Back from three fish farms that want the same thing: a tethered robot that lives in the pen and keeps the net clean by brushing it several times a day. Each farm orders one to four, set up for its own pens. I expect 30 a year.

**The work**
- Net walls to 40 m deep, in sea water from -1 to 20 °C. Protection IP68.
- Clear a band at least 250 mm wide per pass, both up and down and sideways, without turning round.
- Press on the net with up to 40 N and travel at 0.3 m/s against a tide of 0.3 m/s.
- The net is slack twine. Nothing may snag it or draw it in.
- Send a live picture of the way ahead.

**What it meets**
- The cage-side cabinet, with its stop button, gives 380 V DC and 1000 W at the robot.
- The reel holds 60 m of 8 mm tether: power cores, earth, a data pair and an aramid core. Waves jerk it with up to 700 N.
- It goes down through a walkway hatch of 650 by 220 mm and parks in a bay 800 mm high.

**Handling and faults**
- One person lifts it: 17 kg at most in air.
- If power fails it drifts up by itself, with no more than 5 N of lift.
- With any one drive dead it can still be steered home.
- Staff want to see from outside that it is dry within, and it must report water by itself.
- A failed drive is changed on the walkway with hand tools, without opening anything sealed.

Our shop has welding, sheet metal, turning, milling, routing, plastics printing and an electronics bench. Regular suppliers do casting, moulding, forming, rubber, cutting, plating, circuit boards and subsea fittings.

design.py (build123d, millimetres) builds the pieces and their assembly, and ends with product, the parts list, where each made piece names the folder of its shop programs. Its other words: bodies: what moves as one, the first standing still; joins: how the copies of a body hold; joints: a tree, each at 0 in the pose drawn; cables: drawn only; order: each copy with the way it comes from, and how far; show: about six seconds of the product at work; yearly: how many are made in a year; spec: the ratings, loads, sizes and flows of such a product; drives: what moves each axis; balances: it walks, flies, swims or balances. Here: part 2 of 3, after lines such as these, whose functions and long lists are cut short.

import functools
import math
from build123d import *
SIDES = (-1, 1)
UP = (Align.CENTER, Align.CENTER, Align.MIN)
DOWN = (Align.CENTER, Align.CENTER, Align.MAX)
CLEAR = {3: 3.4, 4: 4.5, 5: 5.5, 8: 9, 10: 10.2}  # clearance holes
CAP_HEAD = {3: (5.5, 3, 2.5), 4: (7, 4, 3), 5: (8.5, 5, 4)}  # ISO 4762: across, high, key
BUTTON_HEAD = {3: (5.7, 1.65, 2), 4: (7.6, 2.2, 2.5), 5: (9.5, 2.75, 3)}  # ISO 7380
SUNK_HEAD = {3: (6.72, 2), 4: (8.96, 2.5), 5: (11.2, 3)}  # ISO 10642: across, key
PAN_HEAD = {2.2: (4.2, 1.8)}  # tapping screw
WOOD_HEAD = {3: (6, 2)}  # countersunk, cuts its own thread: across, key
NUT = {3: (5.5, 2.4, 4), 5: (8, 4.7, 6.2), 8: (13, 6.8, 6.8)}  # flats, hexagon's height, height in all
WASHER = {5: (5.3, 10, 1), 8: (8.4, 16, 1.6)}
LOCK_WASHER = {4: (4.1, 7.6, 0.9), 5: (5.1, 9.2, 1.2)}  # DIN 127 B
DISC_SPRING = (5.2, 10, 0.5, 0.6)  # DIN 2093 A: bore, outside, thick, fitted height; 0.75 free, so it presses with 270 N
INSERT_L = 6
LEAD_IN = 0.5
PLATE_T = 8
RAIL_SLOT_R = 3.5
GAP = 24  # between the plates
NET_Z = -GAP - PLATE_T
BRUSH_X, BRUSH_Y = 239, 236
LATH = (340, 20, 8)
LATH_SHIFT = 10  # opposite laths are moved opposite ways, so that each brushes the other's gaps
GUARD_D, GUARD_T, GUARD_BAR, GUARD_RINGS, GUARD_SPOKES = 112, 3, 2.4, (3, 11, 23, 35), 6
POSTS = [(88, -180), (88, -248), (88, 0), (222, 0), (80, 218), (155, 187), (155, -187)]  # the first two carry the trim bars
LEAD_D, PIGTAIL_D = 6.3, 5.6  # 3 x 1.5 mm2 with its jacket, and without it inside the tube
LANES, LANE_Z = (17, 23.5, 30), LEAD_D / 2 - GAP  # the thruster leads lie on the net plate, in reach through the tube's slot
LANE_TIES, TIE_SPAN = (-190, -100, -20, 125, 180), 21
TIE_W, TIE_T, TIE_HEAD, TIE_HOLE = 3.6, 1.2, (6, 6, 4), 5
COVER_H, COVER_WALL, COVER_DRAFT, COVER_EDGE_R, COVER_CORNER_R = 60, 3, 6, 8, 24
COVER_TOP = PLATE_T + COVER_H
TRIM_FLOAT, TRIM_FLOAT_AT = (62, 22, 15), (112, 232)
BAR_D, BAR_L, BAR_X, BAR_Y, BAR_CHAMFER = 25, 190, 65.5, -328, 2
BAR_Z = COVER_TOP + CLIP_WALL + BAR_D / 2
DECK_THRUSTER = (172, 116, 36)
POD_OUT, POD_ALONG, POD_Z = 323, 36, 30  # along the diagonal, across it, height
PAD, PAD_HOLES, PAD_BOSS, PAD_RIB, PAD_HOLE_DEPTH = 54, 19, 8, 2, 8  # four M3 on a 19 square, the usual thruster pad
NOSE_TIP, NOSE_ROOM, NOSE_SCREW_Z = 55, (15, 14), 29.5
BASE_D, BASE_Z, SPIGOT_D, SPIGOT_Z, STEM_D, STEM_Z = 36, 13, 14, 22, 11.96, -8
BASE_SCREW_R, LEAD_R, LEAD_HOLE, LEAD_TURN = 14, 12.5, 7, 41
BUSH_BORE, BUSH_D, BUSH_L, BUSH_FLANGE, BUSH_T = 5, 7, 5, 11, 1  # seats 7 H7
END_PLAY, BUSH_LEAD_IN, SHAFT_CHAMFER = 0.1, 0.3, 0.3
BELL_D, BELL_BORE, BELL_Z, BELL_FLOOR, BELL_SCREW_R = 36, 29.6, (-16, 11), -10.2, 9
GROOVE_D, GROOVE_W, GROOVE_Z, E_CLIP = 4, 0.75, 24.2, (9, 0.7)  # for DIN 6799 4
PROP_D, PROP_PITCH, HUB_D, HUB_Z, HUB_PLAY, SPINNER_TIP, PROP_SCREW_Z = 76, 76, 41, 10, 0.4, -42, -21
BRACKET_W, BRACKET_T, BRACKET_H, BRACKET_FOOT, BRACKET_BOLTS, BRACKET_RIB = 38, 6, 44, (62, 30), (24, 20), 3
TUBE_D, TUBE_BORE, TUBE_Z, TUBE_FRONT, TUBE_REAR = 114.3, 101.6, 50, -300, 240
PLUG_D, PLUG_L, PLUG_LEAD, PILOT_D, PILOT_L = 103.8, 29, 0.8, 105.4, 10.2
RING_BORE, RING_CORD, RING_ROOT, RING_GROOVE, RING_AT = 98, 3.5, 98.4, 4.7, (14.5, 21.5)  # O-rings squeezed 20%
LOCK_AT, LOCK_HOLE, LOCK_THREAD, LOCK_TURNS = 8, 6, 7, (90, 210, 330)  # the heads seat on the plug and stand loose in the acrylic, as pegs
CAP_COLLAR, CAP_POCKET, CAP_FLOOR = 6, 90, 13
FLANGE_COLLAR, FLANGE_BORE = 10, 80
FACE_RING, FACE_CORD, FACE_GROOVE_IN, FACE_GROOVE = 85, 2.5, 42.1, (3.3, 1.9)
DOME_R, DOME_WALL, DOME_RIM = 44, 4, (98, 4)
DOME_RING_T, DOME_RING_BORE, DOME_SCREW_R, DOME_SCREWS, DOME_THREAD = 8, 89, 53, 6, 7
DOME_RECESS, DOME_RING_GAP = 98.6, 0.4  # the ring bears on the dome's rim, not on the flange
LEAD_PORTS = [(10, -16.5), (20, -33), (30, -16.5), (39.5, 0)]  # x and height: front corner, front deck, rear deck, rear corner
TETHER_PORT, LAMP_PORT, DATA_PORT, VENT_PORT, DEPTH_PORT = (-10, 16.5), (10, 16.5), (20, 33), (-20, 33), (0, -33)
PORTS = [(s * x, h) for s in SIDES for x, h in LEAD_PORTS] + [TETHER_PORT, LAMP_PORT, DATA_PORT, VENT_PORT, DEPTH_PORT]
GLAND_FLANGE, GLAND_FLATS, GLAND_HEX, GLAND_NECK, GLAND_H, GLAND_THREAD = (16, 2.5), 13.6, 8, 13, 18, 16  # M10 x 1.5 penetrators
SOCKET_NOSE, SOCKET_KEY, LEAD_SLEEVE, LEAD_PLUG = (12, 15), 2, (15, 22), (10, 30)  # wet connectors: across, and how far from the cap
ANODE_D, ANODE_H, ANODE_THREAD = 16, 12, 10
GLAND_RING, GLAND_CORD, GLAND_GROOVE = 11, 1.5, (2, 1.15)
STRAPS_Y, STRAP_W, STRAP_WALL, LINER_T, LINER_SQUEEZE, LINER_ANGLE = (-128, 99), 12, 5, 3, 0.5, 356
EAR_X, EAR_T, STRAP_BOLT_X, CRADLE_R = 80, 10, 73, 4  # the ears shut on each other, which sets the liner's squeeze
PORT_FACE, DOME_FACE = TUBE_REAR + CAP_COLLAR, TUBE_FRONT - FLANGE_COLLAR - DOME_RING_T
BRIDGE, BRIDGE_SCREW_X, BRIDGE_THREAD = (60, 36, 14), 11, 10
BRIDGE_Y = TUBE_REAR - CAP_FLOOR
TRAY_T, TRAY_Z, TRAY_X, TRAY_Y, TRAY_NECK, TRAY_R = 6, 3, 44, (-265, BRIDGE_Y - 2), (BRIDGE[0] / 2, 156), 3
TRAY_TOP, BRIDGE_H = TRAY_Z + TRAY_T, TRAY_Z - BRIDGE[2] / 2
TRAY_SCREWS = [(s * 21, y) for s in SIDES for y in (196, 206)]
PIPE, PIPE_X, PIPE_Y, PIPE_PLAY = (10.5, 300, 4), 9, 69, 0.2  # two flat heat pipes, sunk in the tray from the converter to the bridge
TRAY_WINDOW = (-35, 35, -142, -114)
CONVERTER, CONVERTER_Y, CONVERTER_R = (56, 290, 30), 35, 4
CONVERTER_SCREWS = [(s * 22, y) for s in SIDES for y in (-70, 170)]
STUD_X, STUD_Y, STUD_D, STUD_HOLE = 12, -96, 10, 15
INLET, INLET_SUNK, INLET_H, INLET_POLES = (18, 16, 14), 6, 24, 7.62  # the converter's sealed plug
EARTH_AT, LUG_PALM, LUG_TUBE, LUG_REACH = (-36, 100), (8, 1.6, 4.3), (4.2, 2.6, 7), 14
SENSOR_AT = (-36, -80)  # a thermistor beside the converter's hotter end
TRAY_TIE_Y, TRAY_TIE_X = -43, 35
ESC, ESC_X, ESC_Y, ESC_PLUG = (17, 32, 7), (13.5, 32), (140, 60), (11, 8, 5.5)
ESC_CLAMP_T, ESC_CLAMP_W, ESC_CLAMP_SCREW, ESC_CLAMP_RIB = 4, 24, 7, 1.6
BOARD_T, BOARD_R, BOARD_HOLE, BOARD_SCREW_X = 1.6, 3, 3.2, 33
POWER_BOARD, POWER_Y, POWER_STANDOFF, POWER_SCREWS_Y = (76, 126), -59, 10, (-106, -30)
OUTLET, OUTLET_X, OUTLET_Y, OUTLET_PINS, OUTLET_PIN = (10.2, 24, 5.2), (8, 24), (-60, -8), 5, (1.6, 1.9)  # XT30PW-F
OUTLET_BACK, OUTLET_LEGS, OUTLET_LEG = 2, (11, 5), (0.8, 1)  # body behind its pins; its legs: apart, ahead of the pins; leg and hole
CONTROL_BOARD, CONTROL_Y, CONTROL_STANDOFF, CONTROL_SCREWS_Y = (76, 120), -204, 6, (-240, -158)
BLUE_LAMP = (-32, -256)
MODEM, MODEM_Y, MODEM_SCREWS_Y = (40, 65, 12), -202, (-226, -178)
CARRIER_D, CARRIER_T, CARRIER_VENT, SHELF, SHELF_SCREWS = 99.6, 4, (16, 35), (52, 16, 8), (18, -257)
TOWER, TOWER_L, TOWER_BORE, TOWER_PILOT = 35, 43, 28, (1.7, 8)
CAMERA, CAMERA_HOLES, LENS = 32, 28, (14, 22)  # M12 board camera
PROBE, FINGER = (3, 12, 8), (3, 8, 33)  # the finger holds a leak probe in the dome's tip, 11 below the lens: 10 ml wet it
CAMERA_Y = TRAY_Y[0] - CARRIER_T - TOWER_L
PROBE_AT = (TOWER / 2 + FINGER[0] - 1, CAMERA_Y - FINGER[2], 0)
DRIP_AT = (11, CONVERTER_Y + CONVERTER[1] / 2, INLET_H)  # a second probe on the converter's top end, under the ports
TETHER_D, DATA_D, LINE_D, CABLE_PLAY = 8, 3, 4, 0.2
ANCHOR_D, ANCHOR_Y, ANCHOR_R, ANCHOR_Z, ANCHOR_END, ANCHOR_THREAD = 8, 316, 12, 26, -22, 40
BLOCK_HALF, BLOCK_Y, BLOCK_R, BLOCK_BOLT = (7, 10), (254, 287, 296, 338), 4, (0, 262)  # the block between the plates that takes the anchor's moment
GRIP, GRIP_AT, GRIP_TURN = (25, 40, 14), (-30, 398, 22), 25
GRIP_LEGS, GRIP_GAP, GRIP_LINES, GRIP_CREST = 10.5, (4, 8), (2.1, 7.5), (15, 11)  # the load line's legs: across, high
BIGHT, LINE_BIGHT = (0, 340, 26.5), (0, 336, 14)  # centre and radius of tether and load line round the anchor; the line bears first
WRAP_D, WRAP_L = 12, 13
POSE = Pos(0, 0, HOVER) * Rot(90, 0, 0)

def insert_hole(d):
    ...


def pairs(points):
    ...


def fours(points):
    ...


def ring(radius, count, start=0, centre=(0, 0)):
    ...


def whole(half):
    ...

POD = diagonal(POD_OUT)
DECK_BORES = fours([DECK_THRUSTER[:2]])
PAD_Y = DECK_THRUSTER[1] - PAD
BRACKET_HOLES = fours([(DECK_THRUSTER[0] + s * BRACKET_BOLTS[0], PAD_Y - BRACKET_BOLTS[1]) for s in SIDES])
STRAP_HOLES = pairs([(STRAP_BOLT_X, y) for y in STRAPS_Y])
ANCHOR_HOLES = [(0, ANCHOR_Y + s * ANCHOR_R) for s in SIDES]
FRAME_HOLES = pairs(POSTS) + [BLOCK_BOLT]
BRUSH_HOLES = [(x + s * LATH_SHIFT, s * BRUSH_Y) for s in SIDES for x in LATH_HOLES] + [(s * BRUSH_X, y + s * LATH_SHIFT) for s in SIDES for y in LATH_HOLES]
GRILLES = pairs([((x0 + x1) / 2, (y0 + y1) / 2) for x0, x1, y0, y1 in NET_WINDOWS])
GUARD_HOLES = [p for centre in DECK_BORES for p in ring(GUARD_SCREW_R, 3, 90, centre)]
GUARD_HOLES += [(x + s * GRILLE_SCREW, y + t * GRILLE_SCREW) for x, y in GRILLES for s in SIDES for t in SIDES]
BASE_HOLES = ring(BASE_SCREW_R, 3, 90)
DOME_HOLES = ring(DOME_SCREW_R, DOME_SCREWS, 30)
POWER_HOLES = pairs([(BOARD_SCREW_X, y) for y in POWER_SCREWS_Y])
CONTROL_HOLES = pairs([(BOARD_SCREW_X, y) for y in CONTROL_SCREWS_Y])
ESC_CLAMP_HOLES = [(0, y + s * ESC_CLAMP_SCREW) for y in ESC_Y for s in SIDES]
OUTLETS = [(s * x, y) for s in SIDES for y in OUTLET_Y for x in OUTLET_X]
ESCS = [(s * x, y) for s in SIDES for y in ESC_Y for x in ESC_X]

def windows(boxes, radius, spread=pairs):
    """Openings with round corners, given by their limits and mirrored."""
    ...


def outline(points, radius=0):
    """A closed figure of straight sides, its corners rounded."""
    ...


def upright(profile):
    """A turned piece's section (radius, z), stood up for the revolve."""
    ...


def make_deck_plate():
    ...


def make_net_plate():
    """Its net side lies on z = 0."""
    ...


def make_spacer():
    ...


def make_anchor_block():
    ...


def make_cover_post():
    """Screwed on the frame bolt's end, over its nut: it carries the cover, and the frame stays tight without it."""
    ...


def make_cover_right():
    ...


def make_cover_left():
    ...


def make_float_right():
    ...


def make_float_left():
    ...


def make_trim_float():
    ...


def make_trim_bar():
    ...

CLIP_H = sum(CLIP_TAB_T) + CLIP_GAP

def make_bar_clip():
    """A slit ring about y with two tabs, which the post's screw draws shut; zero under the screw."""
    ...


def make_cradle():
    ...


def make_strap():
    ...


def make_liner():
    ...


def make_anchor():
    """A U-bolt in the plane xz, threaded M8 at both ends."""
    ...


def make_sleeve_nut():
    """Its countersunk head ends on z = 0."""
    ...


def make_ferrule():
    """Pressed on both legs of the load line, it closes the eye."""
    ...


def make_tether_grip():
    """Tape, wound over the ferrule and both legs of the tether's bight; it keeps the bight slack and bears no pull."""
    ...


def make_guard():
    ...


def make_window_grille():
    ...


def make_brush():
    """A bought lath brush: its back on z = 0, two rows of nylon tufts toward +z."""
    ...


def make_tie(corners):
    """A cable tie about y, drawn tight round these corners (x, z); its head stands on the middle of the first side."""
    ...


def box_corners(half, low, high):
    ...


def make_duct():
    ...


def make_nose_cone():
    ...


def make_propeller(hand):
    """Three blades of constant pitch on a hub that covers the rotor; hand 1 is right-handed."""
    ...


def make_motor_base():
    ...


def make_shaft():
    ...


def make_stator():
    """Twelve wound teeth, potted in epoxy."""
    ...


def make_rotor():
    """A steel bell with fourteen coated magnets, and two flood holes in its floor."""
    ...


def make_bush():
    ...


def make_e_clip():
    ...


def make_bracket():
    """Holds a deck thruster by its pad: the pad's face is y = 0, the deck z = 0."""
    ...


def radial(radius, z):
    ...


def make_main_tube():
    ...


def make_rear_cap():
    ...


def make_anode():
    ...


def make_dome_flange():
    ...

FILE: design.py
def make_dome_ring():
    bore, rim, recess = DOME_RING_BORE / 2, TUBE_D / 2, DOME_RECESS / 2
    with BuildPart() as clamp:
        revolve(upright([(bore, DOME_RIM[1]), (recess, DOME_RIM[1]), (recess, DOME_RING_GAP), (rim, DOME_RING_GAP), (rim, DOME_RING_T - LEAD_IN), (rim - LEAD_IN, DOME_RING_T), (bore, DOME_RING_T)]), Axis.Z)
        with Locations(*DOME_HOLES):
            Hole(CLEAR[3] / 2)
    return clamp.part


def make_dome():
    inner, rim, high = DOME_R - DOME_WALL, DOME_RIM[0] / 2, DOME_RIM[1]
    with BuildPart() as dome:
        with BuildSketch(Plane.XZ):
            with BuildLine():
                CenterArc((0, high), DOME_R, 0, 90)
                CenterArc((0, high), inner, 0, 90)
                Line((0, high + inner), (0, high + DOME_R))
                Polyline((inner, high), (inner, 0), (rim, 0), (rim, high), (DOME_R, high))
            make_face()
        revolve(axis=Axis.Z)
    return dome.part


def make_port_fitting(bore=0, height=GLAND_H, domed=False, cup=0, neck=GLAND_NECK):
    """An M10 penetrator, socket, vent, sensor or lamp: it bears on z = 0 and seals by an O-ring under its flange."""
    with BuildPart() as fitting:
        Cylinder(GLAND_FLANGE[0] / 2, GLAND_FLANGE[1], align=UP)
        with BuildSketch():
            RegularPolygon(GLAND_FLATS / 2, 6, major_radius=False)
        extrude(amount=GLAND_HEX)
        Cylinder(neck / 2, height, align=UP)
        fillet(fitting.edges().group_by(Axis.Z)[-1], neck / 2 - 0.5 if domed else 1)
        with BuildSketch():
            Circle(GLAND_RING / 2 - 0.1 + GLAND_GROOVE[0])
            Circle(GLAND_RING / 2 - 0.1, mode=Mode.SUBTRACT)
        extrude(amount=GLAND_GROOVE[1], mode=Mode.SUBTRACT)
        Cylinder(10 / 2, GLAND_THREAD, align=DOWN)
        if bore:
            Hole(bore / 2)
        if cup:
            with Locations((0, 0, GLAND_FLANGE[1])):
                Cylinder(cup / 2, height, align=UP, mode=Mode.SUBTRACT)
    return fitting.part


def make_lead_socket():
    body = make_port_fitting(height=SOCKET_NOSE[1], neck=SOCKET_NOSE[0])
    with BuildPart() as socket:
        add(body)
        with Locations((0, SOCKET_NOSE[0] / 4, SOCKET_NOSE[1])):
            Box(SOCKET_KEY + 0.2, SOCKET_KEY + 0.2, 2 * SOCKET_KEY + 1, mode=Mode.SUBTRACT)
    return socket.part


def make_lead_plug():
    """Moulded on a thruster's lead; its sleeve screws on the socket's nose. The cap's face is z = 0."""
    sleeve, body, nose, start = LEAD_SLEEVE[0] / 2, LEAD_PLUG[0] / 2, SOCKET_NOSE[0] / 2, GLAND_HEX + 1
    with BuildPart() as plug:
        revolve(upright([(0, SOCKET_NOSE[1]), (nose, SOCKET_NOSE[1]), (nose, start), (sleeve, start), (sleeve, LEAD_SLEEVE[1] - 1), (sleeve - 1, LEAD_SLEEVE[1]),
                         (body + 1, LEAD_SLEEVE[1]), (body, LEAD_PLUG[1]), (0, LEAD_PLUG[1])]), Axis.Z)
        with Locations((0, SOCKET_NOSE[0] / 4, SOCKET_NOSE[1])):
            Box(SOCKET_KEY, SOCKET_KEY, SOCKET_KEY, align=DOWN)
        with Locations((0, 0, LEAD_PLUG[1])):
            Hole(LEAD_D / 2 + CABLE_PLAY, LEAD_PLUG[1] - LEAD_SLEEVE[1])
    return plug.part


# ---------------------------------------------------------------- inside the tube

def make_heat_bridge():
    """Its end against the cap is y = 0."""
    with BuildPart() as bridge:
        Box(*BRIDGE, align=(Align.CENTER, Align.MAX, Align.CENTER))
        with Locations(*[Location((s * BRIDGE_SCREW_X, 0, 0), (90, 0, 0)) for s in SIDES]):
            Hole(CLEAR[4] / 2)
        with Locations(*[(x, y - BRIDGE_Y) for x, y in TRAY_SCREWS]):
            Hole(4 / 2)
    return bridge.part


TRAY_HOLES = [(CLEAR[4], TRAY_SCREWS + CONVERTER_SCREWS), (CLEAR[3], pairs([SHELF_SCREWS]) + [(0, y) for y in MODEM_SCREWS_Y]),
              (STUD_HOLE, pairs([(STUD_X, STUD_Y)])), (TIE_HOLE, pairs([(TRAY_TIE_X, TRAY_TIE_Y)]))]
TRAY_TAPS = [(3, POWER_HOLES + CONTROL_HOLES + ESC_CLAMP_HOLES), (4, [EARTH_AT, SENSOR_AT])]


def tray_outline():
    """Its neck lets the rear corner thrusters' wires pass."""
    return outline(whole([(TRAY_X, TRAY_Y[0]), (TRAY_X, TRAY_NECK[1]), (TRAY_NECK[0], TRAY_NECK[1] + TRAY_X - TRAY_NECK[0]), (TRAY_NECK[0], TRAY_Y[1])]), TRAY_R)


def pipe_grooves():
    wide, long = (PIPE[0] + PIPE_PLAY) / 2, PIPE[1] / 2 + TRAY_R
    return windows([(PIPE_X - wide, PIPE_X + wide, PIPE_Y - long, PIPE_Y + long)], RAIL_SLOT_R)


def make_tray():
    with BuildPart() as tray:
        extrude(tray_outline(), TRAY_T, dir=(0, 0, 1))
        extrude(windows([TRAY_WINDOW], TRAY_R), TRAY_T, mode=Mode.SUBTRACT)
        for d, places in TRAY_HOLES + TRAY_TAPS:
            with Locations(*places):
                Hole(d / 2)
        extrude(Pos(0, 0, TRAY_T) * pipe_grooves(), PIPE[2], dir=(0, 0, -1), mode=Mode.SUBTRACT)
    return tray.part


def make_heat_pipe():
    with BuildPart() as pipe:
        with BuildSketch(Plane.XZ):
            SlotOverall(PIPE[0], PIPE[2])
        extrude(amount=PIPE[1] / 2, both=True)
    return pipe.part


STUD_L = TRAY_T + POWER_STANDOFF
INLET_Y = CONVERTER_Y + CONVERTER[1] / 2 - INLET_SUNK
UNIT_THREAD = 9  # tapped holes of the bought units


def make_converter():
    """An aluminium case on z = 0, with two tapped output posts under it."""
    with BuildPart() as case:
        with Locations((0, CONVERTER_Y)):
            Box(*CONVERTER, align=UP)
        fillet(case.edges().filter_by(Axis.Y).group_by(Axis.Z)[-1], CONVERTER_R)
        with Locations(*[(x, CONVERTER_Y, CONVERTER[2]) for x in (-14, 14)]):  # the lid's seams
            Box(1.5, CONVERTER[1], 2, mode=Mode.SUBTRACT)
        with Locations(*pairs([(STUD_X, STUD_Y)])):
            Cylinder(STUD_D / 2, STUD_L, align=DOWN)
        with Locations(*[(x, y, -STUD_L) for x, y in pairs([(STUD_X, STUD_Y)])]):
            Cylinder(5 / 2, UNIT_THREAD + 2, align=UP, mode=Mode.SUBTRACT)
        with Locations(*CONVERTER_SCREWS):
            Cylinder(4 / 2, UNIT_THREAD, align=UP, mode=Mode.SUBTRACT)
        with Locations((0, INLET_Y, INLET_H - TRAY_TOP)):
            Box(INLET[0] - 0.04, *INLET[1:], align=(Align.CENTER, Align.MIN, Align.CENTER), mode=Mode.SUBTRACT)
    return case.part


def make_converter_inlet():
    """A splash-tight plug that is pushed into the converter's end; its two crimped wires leave through rubber seals."""
    with BuildPart() as inlet:
        Box(*INLET, align=(Align.CENTER, Align.MIN, Align.CENTER))
        chamfer(inlet.edges().filter_by(Axis.X).group_by(Axis.Z)[-1].sort_by(Axis.Y)[-1], 2)
        with Locations(Location((0, INLET[1], 0), (-90, 0, 0))), GridLocations(INLET_POLES, 0, 2, 1):
            Hole(INLET_POLES / 3, LEAD_IN)
    return inlet.part


def make_lug():
    """A ring terminal, for the earth core or with a thermistor in it; the wire leaves toward +y."""
    (width, thick, hole), (tube, bore, barrel) = LUG_PALM, LUG_TUBE
    with BuildPart() as lug:
        Cylinder(width / 2, thick, align=UP)
        Box(tube, LUG_REACH - barrel + 1, thick, align=(Align.CENTER, Align.MIN, Align.MIN))
        Hole(hole / 2)
        with Locations(Location((0, LUG_REACH, tube / 2), (-90, 0, 0))):
            Cylinder(tube / 2, barrel, align=DOWN)
            Cylinder(bore / 2, barrel - 1.5, align=DOWN, mode=Mode.SUBTRACT)
    return lug.part


def make_lock_washer(d):
    bore, outside, thick = LOCK_WASHER[d]
    with BuildPart() as washer:
        Cylinder(outside / 2, thick, align=UP)
        Hole(bore / 2)
        Box(outside, 0.3, thick, align=(Align.MIN, Align.CENTER, Align.MIN), mode=Mode.SUBTRACT)
    return washer.part


def make_speed_controller():
    """Its heat spreader is z = 0; the motor's socket points to +y."""
    with BuildPart() as esc:
        Box(*ESC, align=DOWN)
        fillet(esc.edges().filter_by(Axis.Y), 1)
        with Locations((0, ESC[1] / 2, -ESC[2] / 2)):
            Box(*ESC_PLUG, align=(Align.CENTER, Align.MIN, Align.CENTER))
    return esc.part


def make_controller_clamp():
    """Presses four speed controllers on the tray; it bears on them at z = 0."""
    reach = ESC_X[1] + ESC[0] / 2 + 0.3
    with BuildPart() as clamp:
        with BuildSketch():
            RectangleRounded(2 * (reach + ESC_CLAMP_RIB), ESC_CLAMP_W, 1)
        extrude(amount=-ESC_CLAMP_T)
        Box(2 * (ESC_X[0] - ESC[0] / 2 - 0.3), ESC_CLAMP_W, ESC[2] - LEAD_IN, align=UP)
        with Locations(*[(s * (reach + ESC_CLAMP_RIB / 2), 0) for s in SIDES]):
            Box(ESC_CLAMP_RIB, ESC_CLAMP_W - 2, ESC[2] / 2, align=UP)
        with Locations(*[(0, s * ESC_CLAMP_SCREW) for s in SIDES]):
            Hole(CLEAR[3] / 2)
    return clamp.part


def make_board(size, middle, holes):
    with BuildPart() as board:
        with BuildSketch():
            with Locations((0, middle)):
                RectangleRounded(*size, BOARD_R)
        extrude(amount=BOARD_T)
        for d, places in holes:
            with Locations(*places):
                Hole(d / 2)
    return board.part


def make_power_board():
    pins = [(x + s * OUTLET_PINS / 2, y) for x, y in OUTLETS for s in SIDES]
    legs = [(x + s * OUTLET_LEGS[0] / 2, y + OUTLET_LEGS[1]) for x, y in OUTLETS for s in SIDES]
    return make_board(POWER_BOARD, POWER_Y, [(BOARD_HOLE, POWER_HOLES), (WASHER[5][0], pairs([(STUD_X, STUD_Y)])), (OUTLET_PIN[1], pins), (OUTLET_LEG[1], legs)])


LED_PINS, LED_HOLE = 2.54, 0.9


def make_control_board():
    return make_board(CONTROL_BOARD, CONTROL_Y, [(BOARD_HOLE, CONTROL_HOLES), (LED_HOLE, [(BLUE_LAMP[0] + s * LED_PINS / 2, BLUE_LAMP[1]) for s in SIDES])])


def make_outlet():
    """An XT30 board socket with its keyed plug in it; the leads leave toward +y."""
    with BuildPart() as outlet:
        with Locations((0, -OUTLET_BACK)):
            Box(*OUTLET, align=(Align.CENTER, Align.MIN, Align.MIN))
        chamfer(outlet.edges().filter_by(Axis.Y).group_by(Axis.Z)[-1].sort_by(Axis.X)[0], 1.5)
        with Locations((0, OUTLET[1] / 2 - OUTLET_BACK, OUTLET[2])):
            Box(2 * OUTLET[0], 0.6, 1, mode=Mode.SUBTRACT)
        with GridLocations(OUTLET_PINS, 0, 2, 1):
            Cylinder(OUTLET_PIN[0] / 2, 2 * BOARD_T, align=DOWN)
        with Locations((0, OUTLET_LEGS[1])):
            Box(OUTLET_LEGS[0] + 2 * OUTLET_LEG[0], 3 * OUTLET_LEG[0], OUTLET[2] / 2, align=UP)
            with GridLocations(OUTLET_LEGS[0], 0, 2, 1):
                Cylinder(OUTLET_LEG[0] / 2, 2 * BOARD_T, align=DOWN)
    return outlet.part


def make_led():
    with BuildPart() as led:
        Cylinder(5 / 2, 8.6, align=UP)
        fillet(led.edges().group_by(Axis.Z)[-1], 2.4)
        Cylinder(5.8 / 2, 1, align=UP)
        with GridLocations(LED_PINS, 0, 2, 1):
            Box(0.5, 0.5, 2 * BOARD_T, align=DOWN)
    return led.part


def make_modem():
    with BuildPart() as modem:
        with Locations((0, MODEM_Y)):
            Box(*MODEM, align=DOWN)
        fillet(modem.edges().filter_by(Axis.Z), BOARD_R)
        with Locations(*[(0, y) for y in MODEM_SCREWS_Y]):
            Cylinder(3 / 2, UNIT_THREAD, align=DOWN, mode=Mode.SUBTRACT)
    return modem.part


def make_camera_carrier():
    """The disc that centres the tray's far end, with a shelf for the tray and a tower for the camera; +z points to the dome."""
    with BuildPart() as carrier:
        Cylinder(CARRIER_D / 2, CARRIER_T, align=UP)
        chamfer(carrier.edges().filter_by(GeomType.CIRCLE), 1)
        with BuildSketch(Plane.XY.offset(CARRIER_T)):
            RectangleRounded(TOWER, TOWER, BOARD_R)
        extrude(amount=TOWER_L)
        Hole(TOWER_BORE / 2)
        with Locations((PROBE_AT[0], 0, TRAY_Y[0] - PROBE_AT[1])):
            Box(*FINGER[:2], FINGER[2] + PROBE[1], align=(Align.MAX, Align.CENTER, Align.MAX))
        with PolarLocations(CARRIER_VENT[1], 4, 45):
            Hole(CARRIER_VENT[0] / 2)
        with Locations((0, TRAY_Z)):
            Box(SHELF[0], SHELF[2], SHELF[1], align=(Align.CENTER, Align.MAX, Align.MAX))
        with Locations(*[Location((s * SHELF_SCREWS[0], 0, TRAY_Y[0] - SHELF_SCREWS[1]), (90, 0, 0)) for s in SIDES]):
            Hole(insert_hole(3) / 2)
        with Locations((0, 0, CARRIER_T + TOWER_L)), GridLocations(CAMERA_HOLES, CAMERA_HOLES, 2, 2):
            Hole(TOWER_PILOT[0] / 2, TOWER_PILOT[1])
    return carrier.part


def make_camera():
    with BuildPart() as camera:
        Box(CAMERA, CAMERA, BOARD_T, align=UP)
        Box(LENS[0] + 3, LENS[0] + 3, LENS[1] / 3, align=UP)
        Cylinder(LENS[0] / 2, LENS[1], align=UP)
        chamfer(camera.edges().group_by(Axis.Z)[-1], 1)
        with GridLocations(CAMERA_HOLES, CAMERA_HOLES, 2, 2):
            Hole(2.4 / 2)
    return camera.part


def make_leak_probe():
    with BuildPart() as probe:
        Box(*PROBE, align=(Align.MIN, Align.MIN, Align.CENTER))
    return probe.part


def make_wrap():
    with BuildPart() as wrap:
        Cylinder(WRAP_D / 2, WRAP_L)
        chamfer(wrap.edges().filter_by(GeomType.CIRCLE), 0.8)
        Hole(TETHER_D / 2 + CABLE_PLAY)
    return wrap.part


# ---------------------------------------------------------------- standard parts

def key_socket(flats, top, depth):
    return Pos(0, 0, top - depth) * extrude(RegularPolygon(flats / 2, 6, major_radius=False), depth)


def make_screw(kind, d, length):
    if kind in ("ISO10642", "WOOD"):
        (head, key), top = (SUNK_HEAD if kind == "ISO10642" else WOOD_HEAD)[d], 0
        profile = [(head / 2, 0), (d / 2, (d - head) / 2)]
    elif kind == "ISO4762":
        head, top, key = CAP_HEAD[d]
        profile = [(head * 0.45, top), (head / 2, top * 0.9), (head / 2, 0), (d / 2, 0)]
    else:
        head, top, key = BUTTON_HEAD[d] if kind == "ISO7380" else (*PAN_HEAD[d], d / 2)
        profile = [(head * 0.24, top), (head * 0.45, top * 0.45), (head / 2, top * 0.15), (head / 2, 0), (d / 2, 0)]
    socket, (point, tip) = key_socket(key, top, d * 0.35), (1.2, 0.04) if kind == "WOOD" else (0.12, 0.38)
    with BuildPart() as screw:
        revolve(upright([(0, top), *profile, (d / 2, d * point - length), (d * tip, -length), (0, -length)]), Axis.Z)
        add(socket, mode=Mode.SUBTRACT)
    return screw.part


def make_nut(d):
    flats, high, whole_height = NUT[d]
    with BuildPart() as nut:
        with BuildSketch():
            RegularPolygon(flats / 2, 6, major_radius=False)
        extrude(amount=high)
        if whole_height > high:
            Cylinder(flats * 0.46, whole_height, align=UP)
        Hole(d / 2)
    return nut.part


def make_disc_spring():
    bore, outside, thick, high = DISC_SPRING
    with BuildPart() as spring:
        revolve(upright([(outside / 2, 0), (outside / 2, thick), (bore / 2, high), (bore / 2, high - thick)]), Axis.Z)
    return spring.part


def make_washer(d):
    bore, outside, thick = WASHER[d]
    with BuildPart() as washer:
        Cylinder(outside / 2, thick, align=UP)
        Hole(bore / 2)
    return washer.part


def make_insert(d):
    with BuildPart() as insert:
        Cylinder(insert_hole(d) / 2, INSERT_L, align=DOWN)
        Hole(d / 2)
    return insert.part


STANDOFF_STUD, STANDOFF_THREAD = 6, 5


def make_standoff(length):
    with BuildPart() as standoff:
        with BuildSketch():
            RegularPolygon(NUT[3][0] / 2, 6, major_radius=False)
        extrude(amount=length)
        Cylinder(3 / 2, STANDOFF_STUD, align=DOWN)
        with Locations((0, 0, length)):
            Cylinder(3 / 2, STANDOFF_THREAD, align=DOWN, mode=Mode.SUBTRACT)
    return standoff.part


def make_o_ring(bore, cord):
    with BuildPart() as seal:
        Torus((bore + cord) / 2, cord / 2)
    return seal.part


# ---------------------------------------------------------------- where the copies stand, in the robot's own frame

def facing(point, axis, across=None):
    return Plane(point, x_dir=across, z_dir=axis).location


def standing(points, z, flipped=False):
    return [Location((x, y, z), (180 * flipped, 0, 0)) for x, y in points]


def thruster_place(point, nose, pad):
    return facing(point, nose, Vector(nose).cross(Vector(pad)))


QUARTERS = [(s, t) for s in SIDES for t in SIDES]  # left front, left rear, right front, right rear
BRACKETS = [Location((s * DECK_THRUSTER[0], t * PAD_Y, PLATE_T), (0, 0, 90 - 90 * t)) for s, t in QUARTERS]
THRUSTERS = [thruster_place((s * DECK_THRUSTER[0], t * DECK_THRUSTER[1], DECK_THRUSTER[2]), (0, 0, -1), (0, -t, 0)) for s, t in QUARTERS]
THRUSTERS += [thruster_place((s * POD[0], t * POD[1], POD_Z), (-s, t, 0), (0, 0, -1)) for s, t in QUARTERS]
HANDS = [s * t for s, t in QUARTERS] * 2  # neighbours turn against each other
AXES = [f"{kind} thruster {'left' if s < 0 else 'right'} {'front' if t < 0 else 'rear'}" for kind in ("deck", "corner") for s, t in QUARTERS]
PAD_PLACES = [facing((s * PAD_HOLES / 2, -PAD, t * PAD_HOLES / 2), (0, -1, 0)) for s, t in QUARTERS]
CAP = facing((0, TUBE_REAR, TUBE_Z), (0, 1, 0), (-1, 0, 0))
FLANGE = facing((0, TUBE_FRONT, TUBE_Z), (0, -1, 0), (1, 0, 0))
LOCKS = [end * place for end in (CAP, FLANGE) for place in radial(PILOT_D / 2, -LOCK_AT)]
AXIS = Pos(0, 0, TUBE_Z)
POWER = AXIS * Pos(0, 0, TRAY_Z - POWER_STANDOFF) * Rot(0, 180, 0)
CONTROL = AXIS * Pos(0, 0, TRAY_TOP + CONTROL_STANDOFF)
CARRIER = facing((0, TRAY_Y[0], TUBE_Z), (0, -1, 0), (1, 0, 0))
STRAPS = [facing((0, y + STRAP_W / 2, TUBE_Z), (0, -1, 0), (1, 0, 0)) for y in STRAPS_Y]
TRIM_FLOATS = [Location((s * TRIM_FLOAT_AT[0], TRIM_FLOAT_AT[1], COVER_TOP), (0, 0, -45 * s)) for s in SIDES]
CLIPS = [Location((s * x, y, COVER_TOP), (0, 0, 90 - 90 * s)) for s in SIDES for x, y in POSTS[:2]]
BRUSHES = [Location((s * LATH_SHIFT, s * BRUSH_Y, NET_Z), (180, 0, 0)) for s in SIDES] + [Location((s * BRUSH_X, s * LATH_SHIFT, NET_Z), (180, 0, 90)) for s in SIDES]
GRIP_PLACE = Location(GRIP_AT, (0, 0, GRIP_TURN))


def ported(ports, y=PORT_FACE, way=1):
    return [facing((x, y, TUBE_Z + h), (0, way, 0), (1, 0, 0)) for x, h in ports]


def posed(places, piece):
    return [POSE * place * piece for place in places]


def each_thruster(*places):
    return [thruster * place for thruster in THRUSTERS for place in places]


def at(point, place=Location()):
    return [round(v, 2) for v in (POSE * place * Pos(*point)).position]


def way(direction, place=Location()):
    return [round(v, 4) for v in (POSE * place * Pos(*direction)).position - (POSE * place).position]


# ---------------------------------------------------------------- cable runs

def run(corners, radius):
    """Points and directions along straight runs joined by bends of this radius."""
    corners = [Vector(p) for p in corners]
    course = [(corners[0], (corners[1] - corners[0]).normalized())]
    for before, corner, after in zip(corners, corners[1:], corners[2:]):
        a, b = (corner - before).normalized(), (after - corner).normalized()
        half = math.radians(a.get_angle(b)) / 2
        if half > 0.01:
            reach, sag = radius * math.tan(half), radius / math.cos(half) - radius
            course += [(corner - a * reach, a), *[(corner + (b - a).normalized() * sag, (a + b).normalized())] * (half > 0.5), (corner + b * reach, b)]
    course.append((corners[-1], (corners[-1] - corners[-2]).normalized()))
    return [now for now, then in zip(course, course[1:] + [None]) if not then or (then[0] - now[0]).length > 1.5]


def cable(d, colour, course):
    return {"d": d, "finish": f"{colour} plastic", "through": [["frame", at(p), way(Vector(v).normalized())] for p, v in course]}


def wire(d, colour, corners):
    """A lead inside the tube, its heights above the tube's axis."""
    return cable(d, colour, run([(x, y, TUBE_Z + h) for x, y, h in corners], 3.3 * d))


ESC_H = TRAY_Z - ESC[2] / 2
OUTLET_H = TRAY_Z - POWER_STANDOFF - BOARD_T - OUTLET[2] / 2
CONTROL_H = TRAY_TOP + CONTROL_STANDOFF + BOARD_T + 2
CONTROL_EDGE = CONTROL_Y + CONTROL_BOARD[1] / 2
PORT_END = PORT_FACE - GLAND_THREAD
LEAD_BEND = 3 * LEAD_D
RISER = (37, PORT_FACE + LEAD_PLUG[1] + LEAD_BEND)  # where the leads come up behind the cap: the outermost one's x, and y
CONTROL_SOCKETS = {"left": -27, "supply": -13, "depth": -3, "modem": 7, "lamp": 15.5, "right": 27}  # along the control board's rear edge
SENSOR_SOCKETS = {"dome": (0, -252), "drip": (30, -188), "heat": (-26, -184)}  # upright on the control board
LOGIC_SOCKETS, LOGIC_SOCKET_DEPTH = {"control": -13, "modem": 13, "camera": 23}, 6  # along the power board's front edge


def thruster_leads(k):
    """From the stator through the nose cone, between the plates and up through the deck to its plug; and from the socket to its speed controller."""
    s, t = QUARTERS[k % 4]
    corner, rear = k > 3, t > 0
    index = 3 if corner and rear else 0 if corner else 2 if rear else 1
    (port_x, port_h), lane, riser = LEAD_PORTS[index], (*LANES, RISER[0])[index], RISER[1]
    start = [(THRUSTERS[k] * Pos(0, -r, z)).position for r, z in ((LEAD_R, BASE_Z), (LEAD_R, LEAD_TURN), (POD_Z - LANE_Z, LEAD_TURN))]
    y = start[-1].Y
    if index == 3:
        outside = [(110, riser, LANE_Z)]
    elif corner:
        outside = [(lane, y, LANE_Z)]
    else:
        outside = [(135, y, start[-1].Z), (100, y, LANE_Z), (lane, y, LANE_Z)]
    outside += [(lane, riser, LANE_Z), (port_x, riser, TUBE_Z + port_h), (port_x, PORT_FACE + LEAD_SLEEVE[1], TUBE_Z + port_h)]
    column, row = ESC_X[index > 1], ESC_Y[index in (1, 2)]
    end, low = row + ESC[1] / 2 + ESC_PLUG[1], TRAY_Z - 27
    if index == 3:
        inside = [(port_x, 196, port_h), (column, end + 7, ESC_H)]
    elif index == 0:
        inside = [(port_x, end + 21, port_h), (column, end + 10, ESC_H)]
    else:
        inside = [(port_x, 200, port_h), (column, 160, low), (column, end + 38, low), (column, end + 8, ESC_H)]
    inside = [(port_x, PORT_END, port_h), *inside, (column, end, ESC_H)]
    return [cable(LEAD_D, "black", run(start + [(s * x, y, z) for x, y, z in outside], LEAD_BEND)), wire(PIGTAIL_D, "black", [(s * x, y, h) for x, y, h in inside])]


def controller_leads(k):
    """Plus, minus and the signal lead of one speed controller."""
    (x, y), (outlet_x, outlet_y) = ESCS[k], OUTLETS[k]
    s, far, start, end = math.copysign(1, x), y == ESC_Y[0], y - ESC[1] / 2, outlet_y + OUTLET[1] - OUTLET_BACK
    leads, low, between = [], TRAY_Z - 20, TRAY_Z - POWER_STANDOFF / 2
    for pole, colour in zip(SIDES, ("red", "black")):
        a, b = x + pole * 4.2, outlet_x + pole * OUTLET_PINS / 2
        dive = [(a, start - 26, low), (a, 44, low), (b, 20, low), (b, end + 22, low)] if far else []
        leads.append(wire(2.6, colour, [(a, start, ESC_H), (a, start - 7, ESC_H), *dive, (b, end + 7, OUTLET_H), (b, end, OUTLET_H)]))
    edge, lane = x + s * 7, s * (21 + 2 * (k % 4))
    dive = [(edge, start - 22, low + 3), (edge, 44, low + 3)] if far else []
    socket = s * (CONTROL_SOCKETS["right"] - 3.75 + 2.5 * (k % 4))
    level = ESC_H - 2 * ((k + 2) % 4)
    return leads + [wire(1.5, "white", [(edge, start, ESC_H), (edge, start - 5, ESC_H), *dive, (edge, 30, level), (lane, 10, level), (lane, -10, between), (lane, -119, between),
                                        (socket, CONTROL_EDGE + 7, CONTROL_H), (socket, CONTROL_EDGE, CONTROL_H)])]


def inner_leads():
    (x, h), sockets, power_edge = TETHER_PORT, CONTROL_SOCKETS, POWER_Y - POWER_BOARD[1] / 2
    modem_rear, modem_front, modem_h = MODEM_Y + MODEM[1] / 2, MODEM_Y - MODEM[1] / 2, TRAY_Z - MODEM[2] / 2
    camera_back, probe_x, vent = CAMERA_Y, PROBE_AT[0] + PROBE[0] / 2, CARRIER_VENT[1] / math.sqrt(2)
    out_of = lambda name, straight: [(LOGIC_SOCKETS[name], power_edge + LOGIC_SOCKET_DEPTH, OUTLET_H), (LOGIC_SOCKETS[name], power_edge - straight, OUTLET_H)]
    into = lambda name: [(sockets[name], CONTROL_EDGE + 7, CONTROL_H), (sockets[name], CONTROL_EDGE, CONTROL_H)]
    onto = lambda name, high: [(*SENSOR_SOCKETS[name], high), (*SENSOR_SOCKETS[name], CONTROL_H)]
    drip_x, drip_y, sensor_y = SENSOR_SOCKETS["drip"][0], DRIP_AT[1] + PROBE[0] / 2, SENSOR_AT[1] - LUG_REACH
    jacket, plug, lug_y, lug_h = PORT_FACE + GLAND_H + 6, INLET_Y + INLET[1], EARTH_AT[1] + LUG_REACH, TRAY_TOP + LUG_TUBE[0] / 2
    ends = {colour: [(s * INLET_POLES / 2, plug + 6, INLET_H), (s * INLET_POLES / 2, plug, INLET_H)] for colour, s in (("blue", 1), ("brown", -1))}
    ends["green"] = [(-32, 186, 17), (EARTH_AT[0], 160, lug_h + 3), (EARTH_AT[0], lug_y + 12, lug_h), (EARTH_AT[0], lug_y - 2, lug_h)]
    cores = [wire(2.6, colour, [(x + dx, jacket, h + dh), (x + dx, 215, h + dh), *end]) for (colour, end), (dx, dh) in zip(ends.items(), ring(1.6, 3, -30))]
    lamp = [wire(1.2, colour, [(LAMP_PORT[0], PORT_END, LAMP_PORT[1] + dh), (LAMP_PORT[0], 212, LAMP_PORT[1] + dh), (31, 190, 18 + dh), (31, -112, 18 + dh), *[(sx + dh, sy, sh + dh) for sx, sy, sh in into("lamp")]])
            for colour, dh in (("red", 0.65), ("black", -0.65))]
    return cores + lamp + [
        wire(DATA_D, "yellow", [(DATA_PORT[0], PORT_END, DATA_PORT[1]), (DATA_PORT[0], 212, DATA_PORT[1]), (36, 190, 24), (36, 150, 13), (31.5, 110, 13), (31.5, -117, 13), (32.5, -133, -4), (16, -158, modem_h), (16, modem_rear, modem_h)]),
        wire(2, "grey", [(DEPTH_PORT[0], PORT_END, DEPTH_PORT[1]), (0, -105, DEPTH_PORT[1]), (sockets["depth"], -132, -12), *into("depth")]),
        wire(2, "red", [*out_of("control", 8), *into("supply")]),
        wire(2, "red", [*out_of("modem", 12), (11, modem_rear + 12, modem_h), (11, modem_rear, modem_h)]),
        wire(2, "red", [*out_of("camera", 12), (LOGIC_SOCKETS["camera"], modem_rear, OUTLET_H), (6, modem_front - 1, OUTLET_H), (6, modem_front - 12, -8), (6, camera_back, -8)]),
        wire(2, "grey", [(3, modem_rear, modem_h), (sockets["modem"], -128, modem_h), (sockets["modem"], -128, CONTROL_H), (sockets["modem"], CONTROL_EDGE, CONTROL_H)]),
        wire(3, "blue", [(0, camera_back, -8), (0, modem_front - 12, -8), (0, modem_front - 4, -4), (0, modem_front, -4)]),
        wire(1.5, "white", [(probe_x, PROBE_AT[1] + PROBE[1], 0), (probe_x, camera_back + 19, 0), (vent, TRAY_Y[0] - 10, vent), (vent, SENSOR_SOCKETS["dome"][1] - 3, vent), *onto("dome", vent + 2)]),
        wire(1.5, "white", [(DRIP_AT[0] + PROBE[1], drip_y, DRIP_AT[2]), (drip_x, drip_y, DRIP_AT[2]), (drip_x, -125, DRIP_AT[2]), (drip_x, -140, DRIP_AT[2] + 6), *onto("drip", DRIP_AT[2] + 6)]),
        wire(1.5, "grey", [(SENSOR_AT[0], sensor_y + 2, lug_h), (SENSOR_AT[0], sensor_y - 12, lug_h), (SENSOR_AT[0], -135, vent), *onto("heat", vent + 2)])]


def on_grip(x, y, z=0):
    return (GRIP_PLACE * Pos(x, y, z)).position

def bight(circle, z, first, last):
    """Points and directions on a circle, anticlockwise at every 45 degrees."""
    x, y, r = circle
    return [((x + r * math.cos(a), y + r * math.sin(a), z), (-math.sin(a), math.cos(a), 0)) for a in map(math.radians, range(first, last + 1, 45))]


ALONG_GRIP = on_grip(0, 1) - on_grip(0, 0)
WRAPS = [((-89, 504, 36), (0.42, -0.9, -0.08)), ((-45, 451, 31), (-0.1, 0.92, 0.38)), ((-10, 484, 49), (0.95, -0.05, 0.3)), ((37, 409, 65), (-0.05, -1, 0))]
LEGS, GRIP_END = GRIP_LEGS / 2, GRIP[1] / 2
TETHER = [((-151, 664, 40), (0.33, -0.94, 0)), WRAPS[0], (on_grip(-LEGS, GRIP_END), -ALONG_GRIP), (on_grip(-LEGS, -GRIP_END), -ALONG_GRIP),
          ((-24.8, 359, 22), (-0.12, -1, 0)), *bight(BIGHT, GRIP_AT[2], 180, 405), ((4, 366.5, 22), (-0.97, 0.26, 0)),
          (on_grip(LEGS, -GRIP_END), ALONG_GRIP), (on_grip(LEGS, GRIP_END), ALONG_GRIP), *WRAPS[1:], ((20, 337, 65), (-0.36, -0.93, 0)),
          ((TETHER_PORT[0], PORT_FACE + GLAND_H + 2, TUBE_Z + TETHER_PORT[1]), (0, -1, 0)), ((TETHER_PORT[0], PORT_FACE + GLAND_FLANGE[1], TUBE_Z + TETHER_PORT[1]), (0, -1, 0))]
# The tether is bought ready made: its aramid core leaves the jacket under the first wrap and its data pair under the last, each from a moulded polyurethane breakout.
# The core, in a yellow braid, is the load line: its eye lies round the anchor, closed by the ferrule, so no pull reaches the cores or the gland.
DATA_PAIR = [((41, 403, 67), (0.3, -1, 0.1)), ((58, 362, 71), (0.45, -0.9, 0.1)), ((73, 322, 76), (0.1, -1, 0.1)), ((58, 288, 81), (-0.85, -0.5, 0.05)), ((32, 279, TUBE_Z + DATA_PORT[1]), (-1, -0.25, 0)),
             ((DATA_PORT[0], PORT_FACE + GLAND_H, TUBE_Z + DATA_PORT[1]), (0, -1, 0)), ((DATA_PORT[0], PORT_END, TUBE_Z + DATA_PORT[1]), (0, -1, 0))]
LINE_X, LINE_Z = GRIP_LINES
LOAD_LINE = [((-88, 497, 36), (0.05, -1, -0.03)), ((-82, 455, 35), (0.55, -0.83, -0.08)), *[(on_grip(-LINE_X, y, LINE_Z), -ALONG_GRIP) for y in (GRIP_END, -GRIP_END)],
             *bight(LINE_BIGHT, ANCHOR_Z, 180, 405), ((-8, 364, 29.5), (-0.65, 0.76, 0)), *[(on_grip(LINE_X, y, LINE_Z), ALONG_GRIP) for y in (-GRIP_END, GRIP_END)]]


if __name__ == "__main__":
    washer_5, nut_5, insert_3 = make_washer(5), make_nut(5), make_insert(3)
    button_3x6, cap_3x10, cap_3x12 = make_screw("ISO7380", 3, 6), make_screw("ISO4762", 3, 10), make_screw("ISO4762", 3, 12)
    assembly = Compound(children=[
        POSE * make_deck_plate(),  # Deck plate-1
        POSE * Pos(0, 0, NET_Z) * make_net_plate(),  # Net plate-1
        *posed(standing(pairs(POSTS), -GAP), make_spacer()),  # Spacer
        *posed(standing(pairs(POSTS), PLATE_T), make_cover_post()),  # Cover post
        *posed(standing(pairs(POSTS), NET_Z, True), make_screw("ISO10642", 5, 60)),  # Frame bolt
        *posed(standing([BLOCK_BOLT], NET_Z, True), make_screw("ISO10642", 5, 50)),  # Block bolt
        *posed(standing(FRAME_HOLES, PLATE_T), washer_5),  # Frame washer
        *posed(standing(FRAME_HOLES, PLATE_T + WASHER[5][2]), make_disc_spring()),  # Frame spring
        *posed(standing(FRAME_HOLES, PLATE_T + WASHER[5][2] + DISC_SPRING[3]), nut_5),  # Frame nut
        POSE * Pos(0, 0, PLATE_T) * make_cover_left(),  # Left cover-1
        POSE * Pos(0, 0, PLATE_T) * make_cover_right(),  # Right cover-1
        *posed(standing(pairs(POSTS[2:]), COVER_TOP), make_screw("ISO7380", 5, 16)),  # Cover screw
        POSE * Pos(0, 0, PLATE_T) * make_float_left(),  # Left float-1
        POSE * Pos(0, 0, PLATE_T) * make_float_right(),  # Right float-1
        *posed(TRIM_FLOATS, make_trim_float()),  # Trim float
        *posed([p * Rot(0, 0, 90) for p in TRIM_FLOATS], make_tie(box_corners(TRIM_FLOAT[1] / 2, -COVER_WALL, TRIM_FLOAT[2]))),  # Float tie
        *posed([facing((s * BAR_X, BAR_Y, BAR_Z), (0, 1, 0)) for s in SIDES], make_trim_bar()),  # Trim bar
        *posed(CLIPS, make_bar_clip()),  # Bar clip
        *posed([p * Pos(0, 0, CLIP_H) for p in CLIPS], make_screw("ISO7380", 5, 30)),  # Clip screw
        *posed(STRAPS, make_cradle()),  # Cradle
        *posed(STRAPS, make_strap()),  # Strap
        *posed([p * Rot(0, 0, 90 - LINER_ANGLE / 2) for p in STRAPS], make_liner()),  # Liner
        *posed(standing(STRAP_HOLES, TUBE_Z + EAR_T + WASHER[5][2]), make_screw("ISO4762", 5, 70)),  # Strap bolt
        *posed(standing(STRAP_HOLES, TUBE_Z + EAR_T) + standing(STRAP_HOLES, 0, True), washer_5),  # Strap washer
        *posed(standing(STRAP_HOLES, -WASHER[5][2], True), nut_5),  # Strap nut
        *posed(BRUSHES, make_brush()),  # Brush
        *posed(standing(BRUSH_HOLES, -GAP), make_insert(4)),  # Brush insert
        *posed(standing(BRUSH_HOLES, NET_Z - LATH[2], True), make_screw("ISO10642", 4, 16)),  # Brush screw
        *posed([Location((x, y, NET_Z), (0, 180, 0)) for x, y in DECK_BORES], make_guard()),  # Inlet guard
        *posed([Location((x, y, NET_Z), (0, 180, 0)) for x, y in GRILLES], make_window_grille()),  # Window grille
        *posed(standing(GUARD_HOLES, NET_Z - GUARD_T, True), make_screw("WOOD", 3, 10)),  # Guard screw
        *posed(standing(pairs([(LANES[1], y) for y in LANE_TIES]), NET_Z), make_tie([(-x, PLATE_T + LEAD_D + 0.4 - z) for x, z in box_corners((TIE_SPAN - TIE_T) / 2, 0, PLATE_T + LEAD_D + 0.4)])),  # Lead tie
        POSE * Pos(0, ANCHOR_Y) * Rot(0, 0, 90) * make_anchor(),  # Tether anchor-1
        POSE * Pos(0, 0, -GAP) * make_anchor_block(),  # Anchor block-1
        *posed(standing(ANCHOR_HOLES, PLATE_T), make_washer(ANCHOR_D)),  # Anchor washer
        *posed(standing(ANCHOR_HOLES, PLATE_T + WASHER[ANCHOR_D][2]), make_nut(ANCHOR_D)),  # Anchor nut
        *posed(standing(ANCHOR_HOLES, NET_Z, True), make_sleeve_nut()),  # Anchor sleeve nut
        POSE * GRIP_PLACE * make_ferrule(),  # Line ferrule-1
        POSE * GRIP_PLACE * make_tether_grip(),  # Tether grip-1
        *posed([facing(*place) for place in WRAPS], make_wrap()),  # Tether wrap

        *posed(THRUSTERS, make_duct()),  # Duct
        *posed(each_thruster(*PAD_PLACES), insert_3),  # Pad insert
        *posed(THRUSTERS, make_motor_base()),  # Motor base
        *posed(each_thruster(Pos(0, 0, SPIGOT_Z), Pos(0, 0, STEM_Z) * Rot(180, 0, 0)), make_bush()),  # Bush
        *posed(THRUSTERS, make_stator()),  # Stator
        *posed(THRUSTERS, make_rotor()),  # Rotor
        *posed(THRUSTERS, make_shaft()),  # Shaft
        *posed(each_thruster(Pos(0, 0, SPIGOT_Z + BUSH_T + END_PLAY), Pos(0, 0, BELL_FLOOR + END_PLAY)), washer_5),  # Thrust washer
        *posed(each_thruster(Pos(0, 0, GROOVE_Z)), make_e_clip()),  # Shaft clip
        *posed(THRUSTERS, make_nose_cone()),  # Nose cone
        *posed(each_thruster(*standing(BASE_HOLES, NOSE_SCREW_Z)), make_screw("ISO4762", 3, 16)),  # Nose screw
        *posed([p for p, hand in zip(THRUSTERS, HANDS) if hand > 0], make_propeller(1)),  # Right-hand propeller
        *posed([p for p, hand in zip(THRUSTERS, HANDS) if hand < 0], make_propeller(-1)),  # Left-hand propeller
        *posed(each_thruster(*standing([(0, s * BELL_SCREW_R) for s in SIDES], PROP_SCREW_Z, True)), cap_3x10),  # Propeller screw
        *posed(BRACKETS, make_bracket()),  # Thruster bracket
        *posed([t * p * Pos(0, 0, BRACKET_T) for t in THRUSTERS[:4] for p in PAD_PLACES], cap_3x12),  # Pad screw
        *posed([t * p * Pos(0, 0, PLATE_T) for t in THRUSTERS[4:] for p in PAD_PLACES], make_screw("ISO10642", 3, 14)),  # Corner screw
        *posed(standing(BRACKET_HOLES, PLATE_T + BRACKET_T), make_screw("ISO4762", 5, 25)),  # Bracket bolt
        *posed(standing(BRACKET_HOLES, 0, True), washer_5),  # Bracket washer
        *posed(standing(BRACKET_HOLES, -WASHER[5][2], True), nut_5),  # Bracket nut

        POSE * facing((0, TUBE_FRONT, TUBE_Z), (0, 1, 0), (-1, 0, 0)) * make_main_tube(),  # Main tube-1
        POSE * CAP * make_rear_cap(),  # Rear cap-1
        POSE * FLANGE * make_dome_flange(),  # Dome flange-1
        *posed([end * Pos(0, 0, -z - RING_GROOVE / 2) for end in (CAP, FLANGE) for z in RING_AT], make_o_ring(RING_BORE, RING_CORD)),  # Plug O-ring
        *posed(LOCKS, make_screw("ISO4762", 3, 6)),  # Lock screw
        POSE * FLANGE * Pos(0, 0, FLANGE_COLLAR - FACE_GROOVE[1] / 2) * make_o_ring(FACE_RING, FACE_CORD),  # Dome O-ring-1
        POSE * FLANGE * Pos(0, 0, FLANGE_COLLAR) * make_dome(),  # Dome-1
        POSE * FLANGE * Pos(0, 0, FLANGE_COLLAR) * make_dome_ring(),  # Dome ring-1
        *posed([FLANGE * p for p in standing(DOME_HOLES, FLANGE_COLLAR + DOME_RING_T)], make_screw("ISO4762", 3, 14)),  # Dome screw
        *posed(ported(PORTS[:8]), make_lead_socket()),  # Lead socket
        *posed(ported(PORTS[:8]), make_lead_plug()),  # Lead plug
        *posed(ported([TETHER_PORT]), make_port_fitting(6.5, cup=TETHER_D + 0.4)),  # Tether penetrator
        *posed(ported([LAMP_PORT]), make_port_fitting(domed=True)),  # Status lamp
        *posed(ported([DATA_PORT]), make_port_fitting(DATA_D + 0.4)),  # Data penetrator
        *posed(ported([VENT_PORT]), make_port_fitting(height=GLAND_H - 4)),  # Vent plug
        *posed(ported([DEPTH_PORT]), make_port_fitting(height=GLAND_HEX + 2)),  # Depth sensor
        *posed(ported(PORTS, PORT_FACE + GLAND_GROOVE[1] / 2), make_o_ring(GLAND_RING, GLAND_CORD)),  # Port O-ring
        POSE * CAP * Pos(0, 0, CAP_COLLAR) * make_anode(),  # Anode-1
        POSE * CAP * Pos(0, 0, CAP_COLLAR + ANODE_H) * make_screw("ISO4762", 4, 20),  # Anode screw-1

        POSE * AXIS * Pos(0, BRIDGE_Y, BRIDGE_H) * make_heat_bridge(),  # Heat bridge-1
        *posed(ported([(s * BRIDGE_SCREW_X, BRIDGE_H) for s in SIDES], BRIDGE_Y - BRIDGE[1], -1), make_screw("ISO4762", 4, 45)),  # Bridge screw
        POSE * AXIS * Pos(0, 0, TRAY_Z) * make_tray(),  # Tray-1
        *posed(standing(pairs([(PIPE_X, PIPE_Y)]), TUBE_Z + TRAY_TOP - PIPE[2] / 2), make_heat_pipe()),  # Heat pipe
        *posed(standing(TRAY_SCREWS, TUBE_Z + TRAY_TOP) + standing(CONVERTER_SCREWS, TUBE_Z + TRAY_Z, True), make_screw("ISO7380", 4, 12)),  # Tray screw
        POSE * AXIS * Pos(0, 0, TRAY_TOP) * make_converter(),  # Converter-1
        POSE * AXIS * Pos(0, INLET_Y, INLET_H) * make_converter_inlet(),  # Converter inlet-1
        POSE * AXIS * Pos(*EARTH_AT, TRAY_TOP) * make_lug(),  # Earth lug-1
        POSE * AXIS * Pos(*EARTH_AT, TRAY_TOP + LUG_PALM[1]) * make_lock_washer(4),  # Earth lock washer-1
        POSE * AXIS * Pos(*EARTH_AT, TRAY_TOP + LUG_PALM[1] + LOCK_WASHER[4][2]) * make_screw("ISO7380", 4, 8),  # Earth screw-1
        POSE * AXIS * Pos(*SENSOR_AT, TRAY_TOP) * Rot(0, 0, 180) * make_lug(),  # Heat sensor-1
        POSE * AXIS * Pos(*SENSOR_AT, TRAY_TOP + LUG_PALM[1]) * make_screw("ISO7380", 4, 8),  # Sensor screw-1
        POSE * AXIS * Pos(0, TRAY_TIE_Y, TRAY_Z) * make_tie([*box_corners(TRAY_TIE_X - TIE_T / 2, 0, TRAY_T + 12)[:3], (CONVERTER[0] / 2 - 2, TRAY_T + CONVERTER[2]), (2 - CONVERTER[0] / 2, TRAY_T + CONVERTER[2]), (TIE_T / 2 - TRAY_TIE_X, TRAY_T + 12)]),  # Tray tie-1
        *posed(standing(ESCS, TUBE_Z + TRAY_Z), make_speed_controller()),  # Speed controller
        *posed(standing([(0, y) for y in ESC_Y], TUBE_Z + TRAY_Z - ESC[2]), make_controller_clamp()),  # Controller clamp
        *posed(standing(ESC_CLAMP_HOLES, TUBE_Z + TRAY_Z - ESC[2] - ESC_CLAMP_T, True), make_screw("ISO7380", 3, 16)),  # Clamp screw
        *posed(standing(POWER_HOLES, TUBE_Z + TRAY_Z, True), make_standoff(POWER_STANDOFF)),  # Long standoff
        POSE * POWER * make_power_board(),  # Power board-1
        *posed([POWER * Pos(-x, y, BOARD_T) for x, y in OUTLETS], make_outlet()),  # Outlet
        *posed([POWER * p for p in standing(pairs([(STUD_X, STUD_Y)]), BOARD_T)], washer_5),  # Terminal washer
        *posed([POWER * p for p in standing(pairs([(STUD_X, STUD_Y)]), BOARD_T + WASHER[5][2])], make_lock_washer(5)),  # Terminal lock washer
        *posed([POWER * p for p in standing(pairs([(STUD_X, STUD_Y)]), BOARD_T + WASHER[5][2] + LOCK_WASHER[5][2])], make_screw("ISO7380", 5, 12)),  # Terminal screw
        *posed(standing(CONTROL_HOLES, TUBE_Z + TRAY_TOP), make_standoff(CONTROL_STANDOFF)),  # Short standoff
        POSE * CONTROL * make_control_board(),  # Control board-1
        POSE * CONTROL * Pos(*BLUE_LAMP, BOARD_T) * make_led(),  # Blue lamp-1
        *posed([POWER * p for p in standing(POWER_HOLES, BOARD_T)] + [CONTROL * p for p in standing(CONTROL_HOLES, BOARD_T)], button_3x6),  # Board screw
        POSE * AXIS * Pos(0, 0, TRAY_Z) * make_modem(),  # Modem-1
        *posed(standing([(0, y) for y in MODEM_SCREWS_Y] + pairs([SHELF_SCREWS]), TUBE_Z + TRAY_TOP), make_screw("ISO7380", 3, 12)),  # Shelf screw
        POSE * CARRIER * make_camera_carrier(),  # Camera carrier-1
        *posed(standing(pairs([SHELF_SCREWS]), TUBE_Z + TRAY_Z), insert_3),  # Shelf insert
        POSE * CARRIER * Pos(0, 0, CARRIER_T + TOWER_L) * make_camera(),  # Camera-1
        *posed([CARRIER * p for p in standing(fours([(CAMERA_HOLES / 2,) * 2]), CARRIER_T + TOWER_L + BOARD_T)], make_screw("TAPPING", 2.2, 6.5)),  # Camera screw
        *posed([AXIS * Pos(*PROBE_AT), AXIS * Pos(*DRIP_AT) * Rot(180, 0, -90)], make_leak_probe()),  # Leak probe
    ])


# ---------------------------------------------------------------- the product

def copies(name, *numbers):
    return [f"{name}-{n}" for n in numbers]


def every(name, count, batch=0):
    """The copies of a piece; with batch, those that belong to the thruster, end or side of that number."""
    return copies(name, *range(batch * count + 1, (batch + 1) * count + 1))


def put(names, direction=None, travel=0, place=Location(), **more):
    step = {"put": [names if "-" in names[-3:] or names[0] == "@" else f"{names}-1"] if isinstance(names, str) else names, **more}
    return step | ({"from": way(direction, place), "travel": travel} if direction else {})


OUT, NETWARD, REARWARD, FORWARD = (0, 0, 1), (0, 0, -1), (0, 1, 0), (0, -1, 0)
PROPELLERS = [f"{'Right' if hand > 0 else 'Left'}-hand propeller-{HANDS[:k + 1].count(hand)}" for k, hand in enumerate(HANDS)]
FITTINGS = every("Lead socket", 8) + [f"{name}-1" for name in ("Tether penetrator", "Status lamp", "Data penetrator", "Vent plug", "Depth sensor")]
POST_COUNT = 2 * len(POSTS)
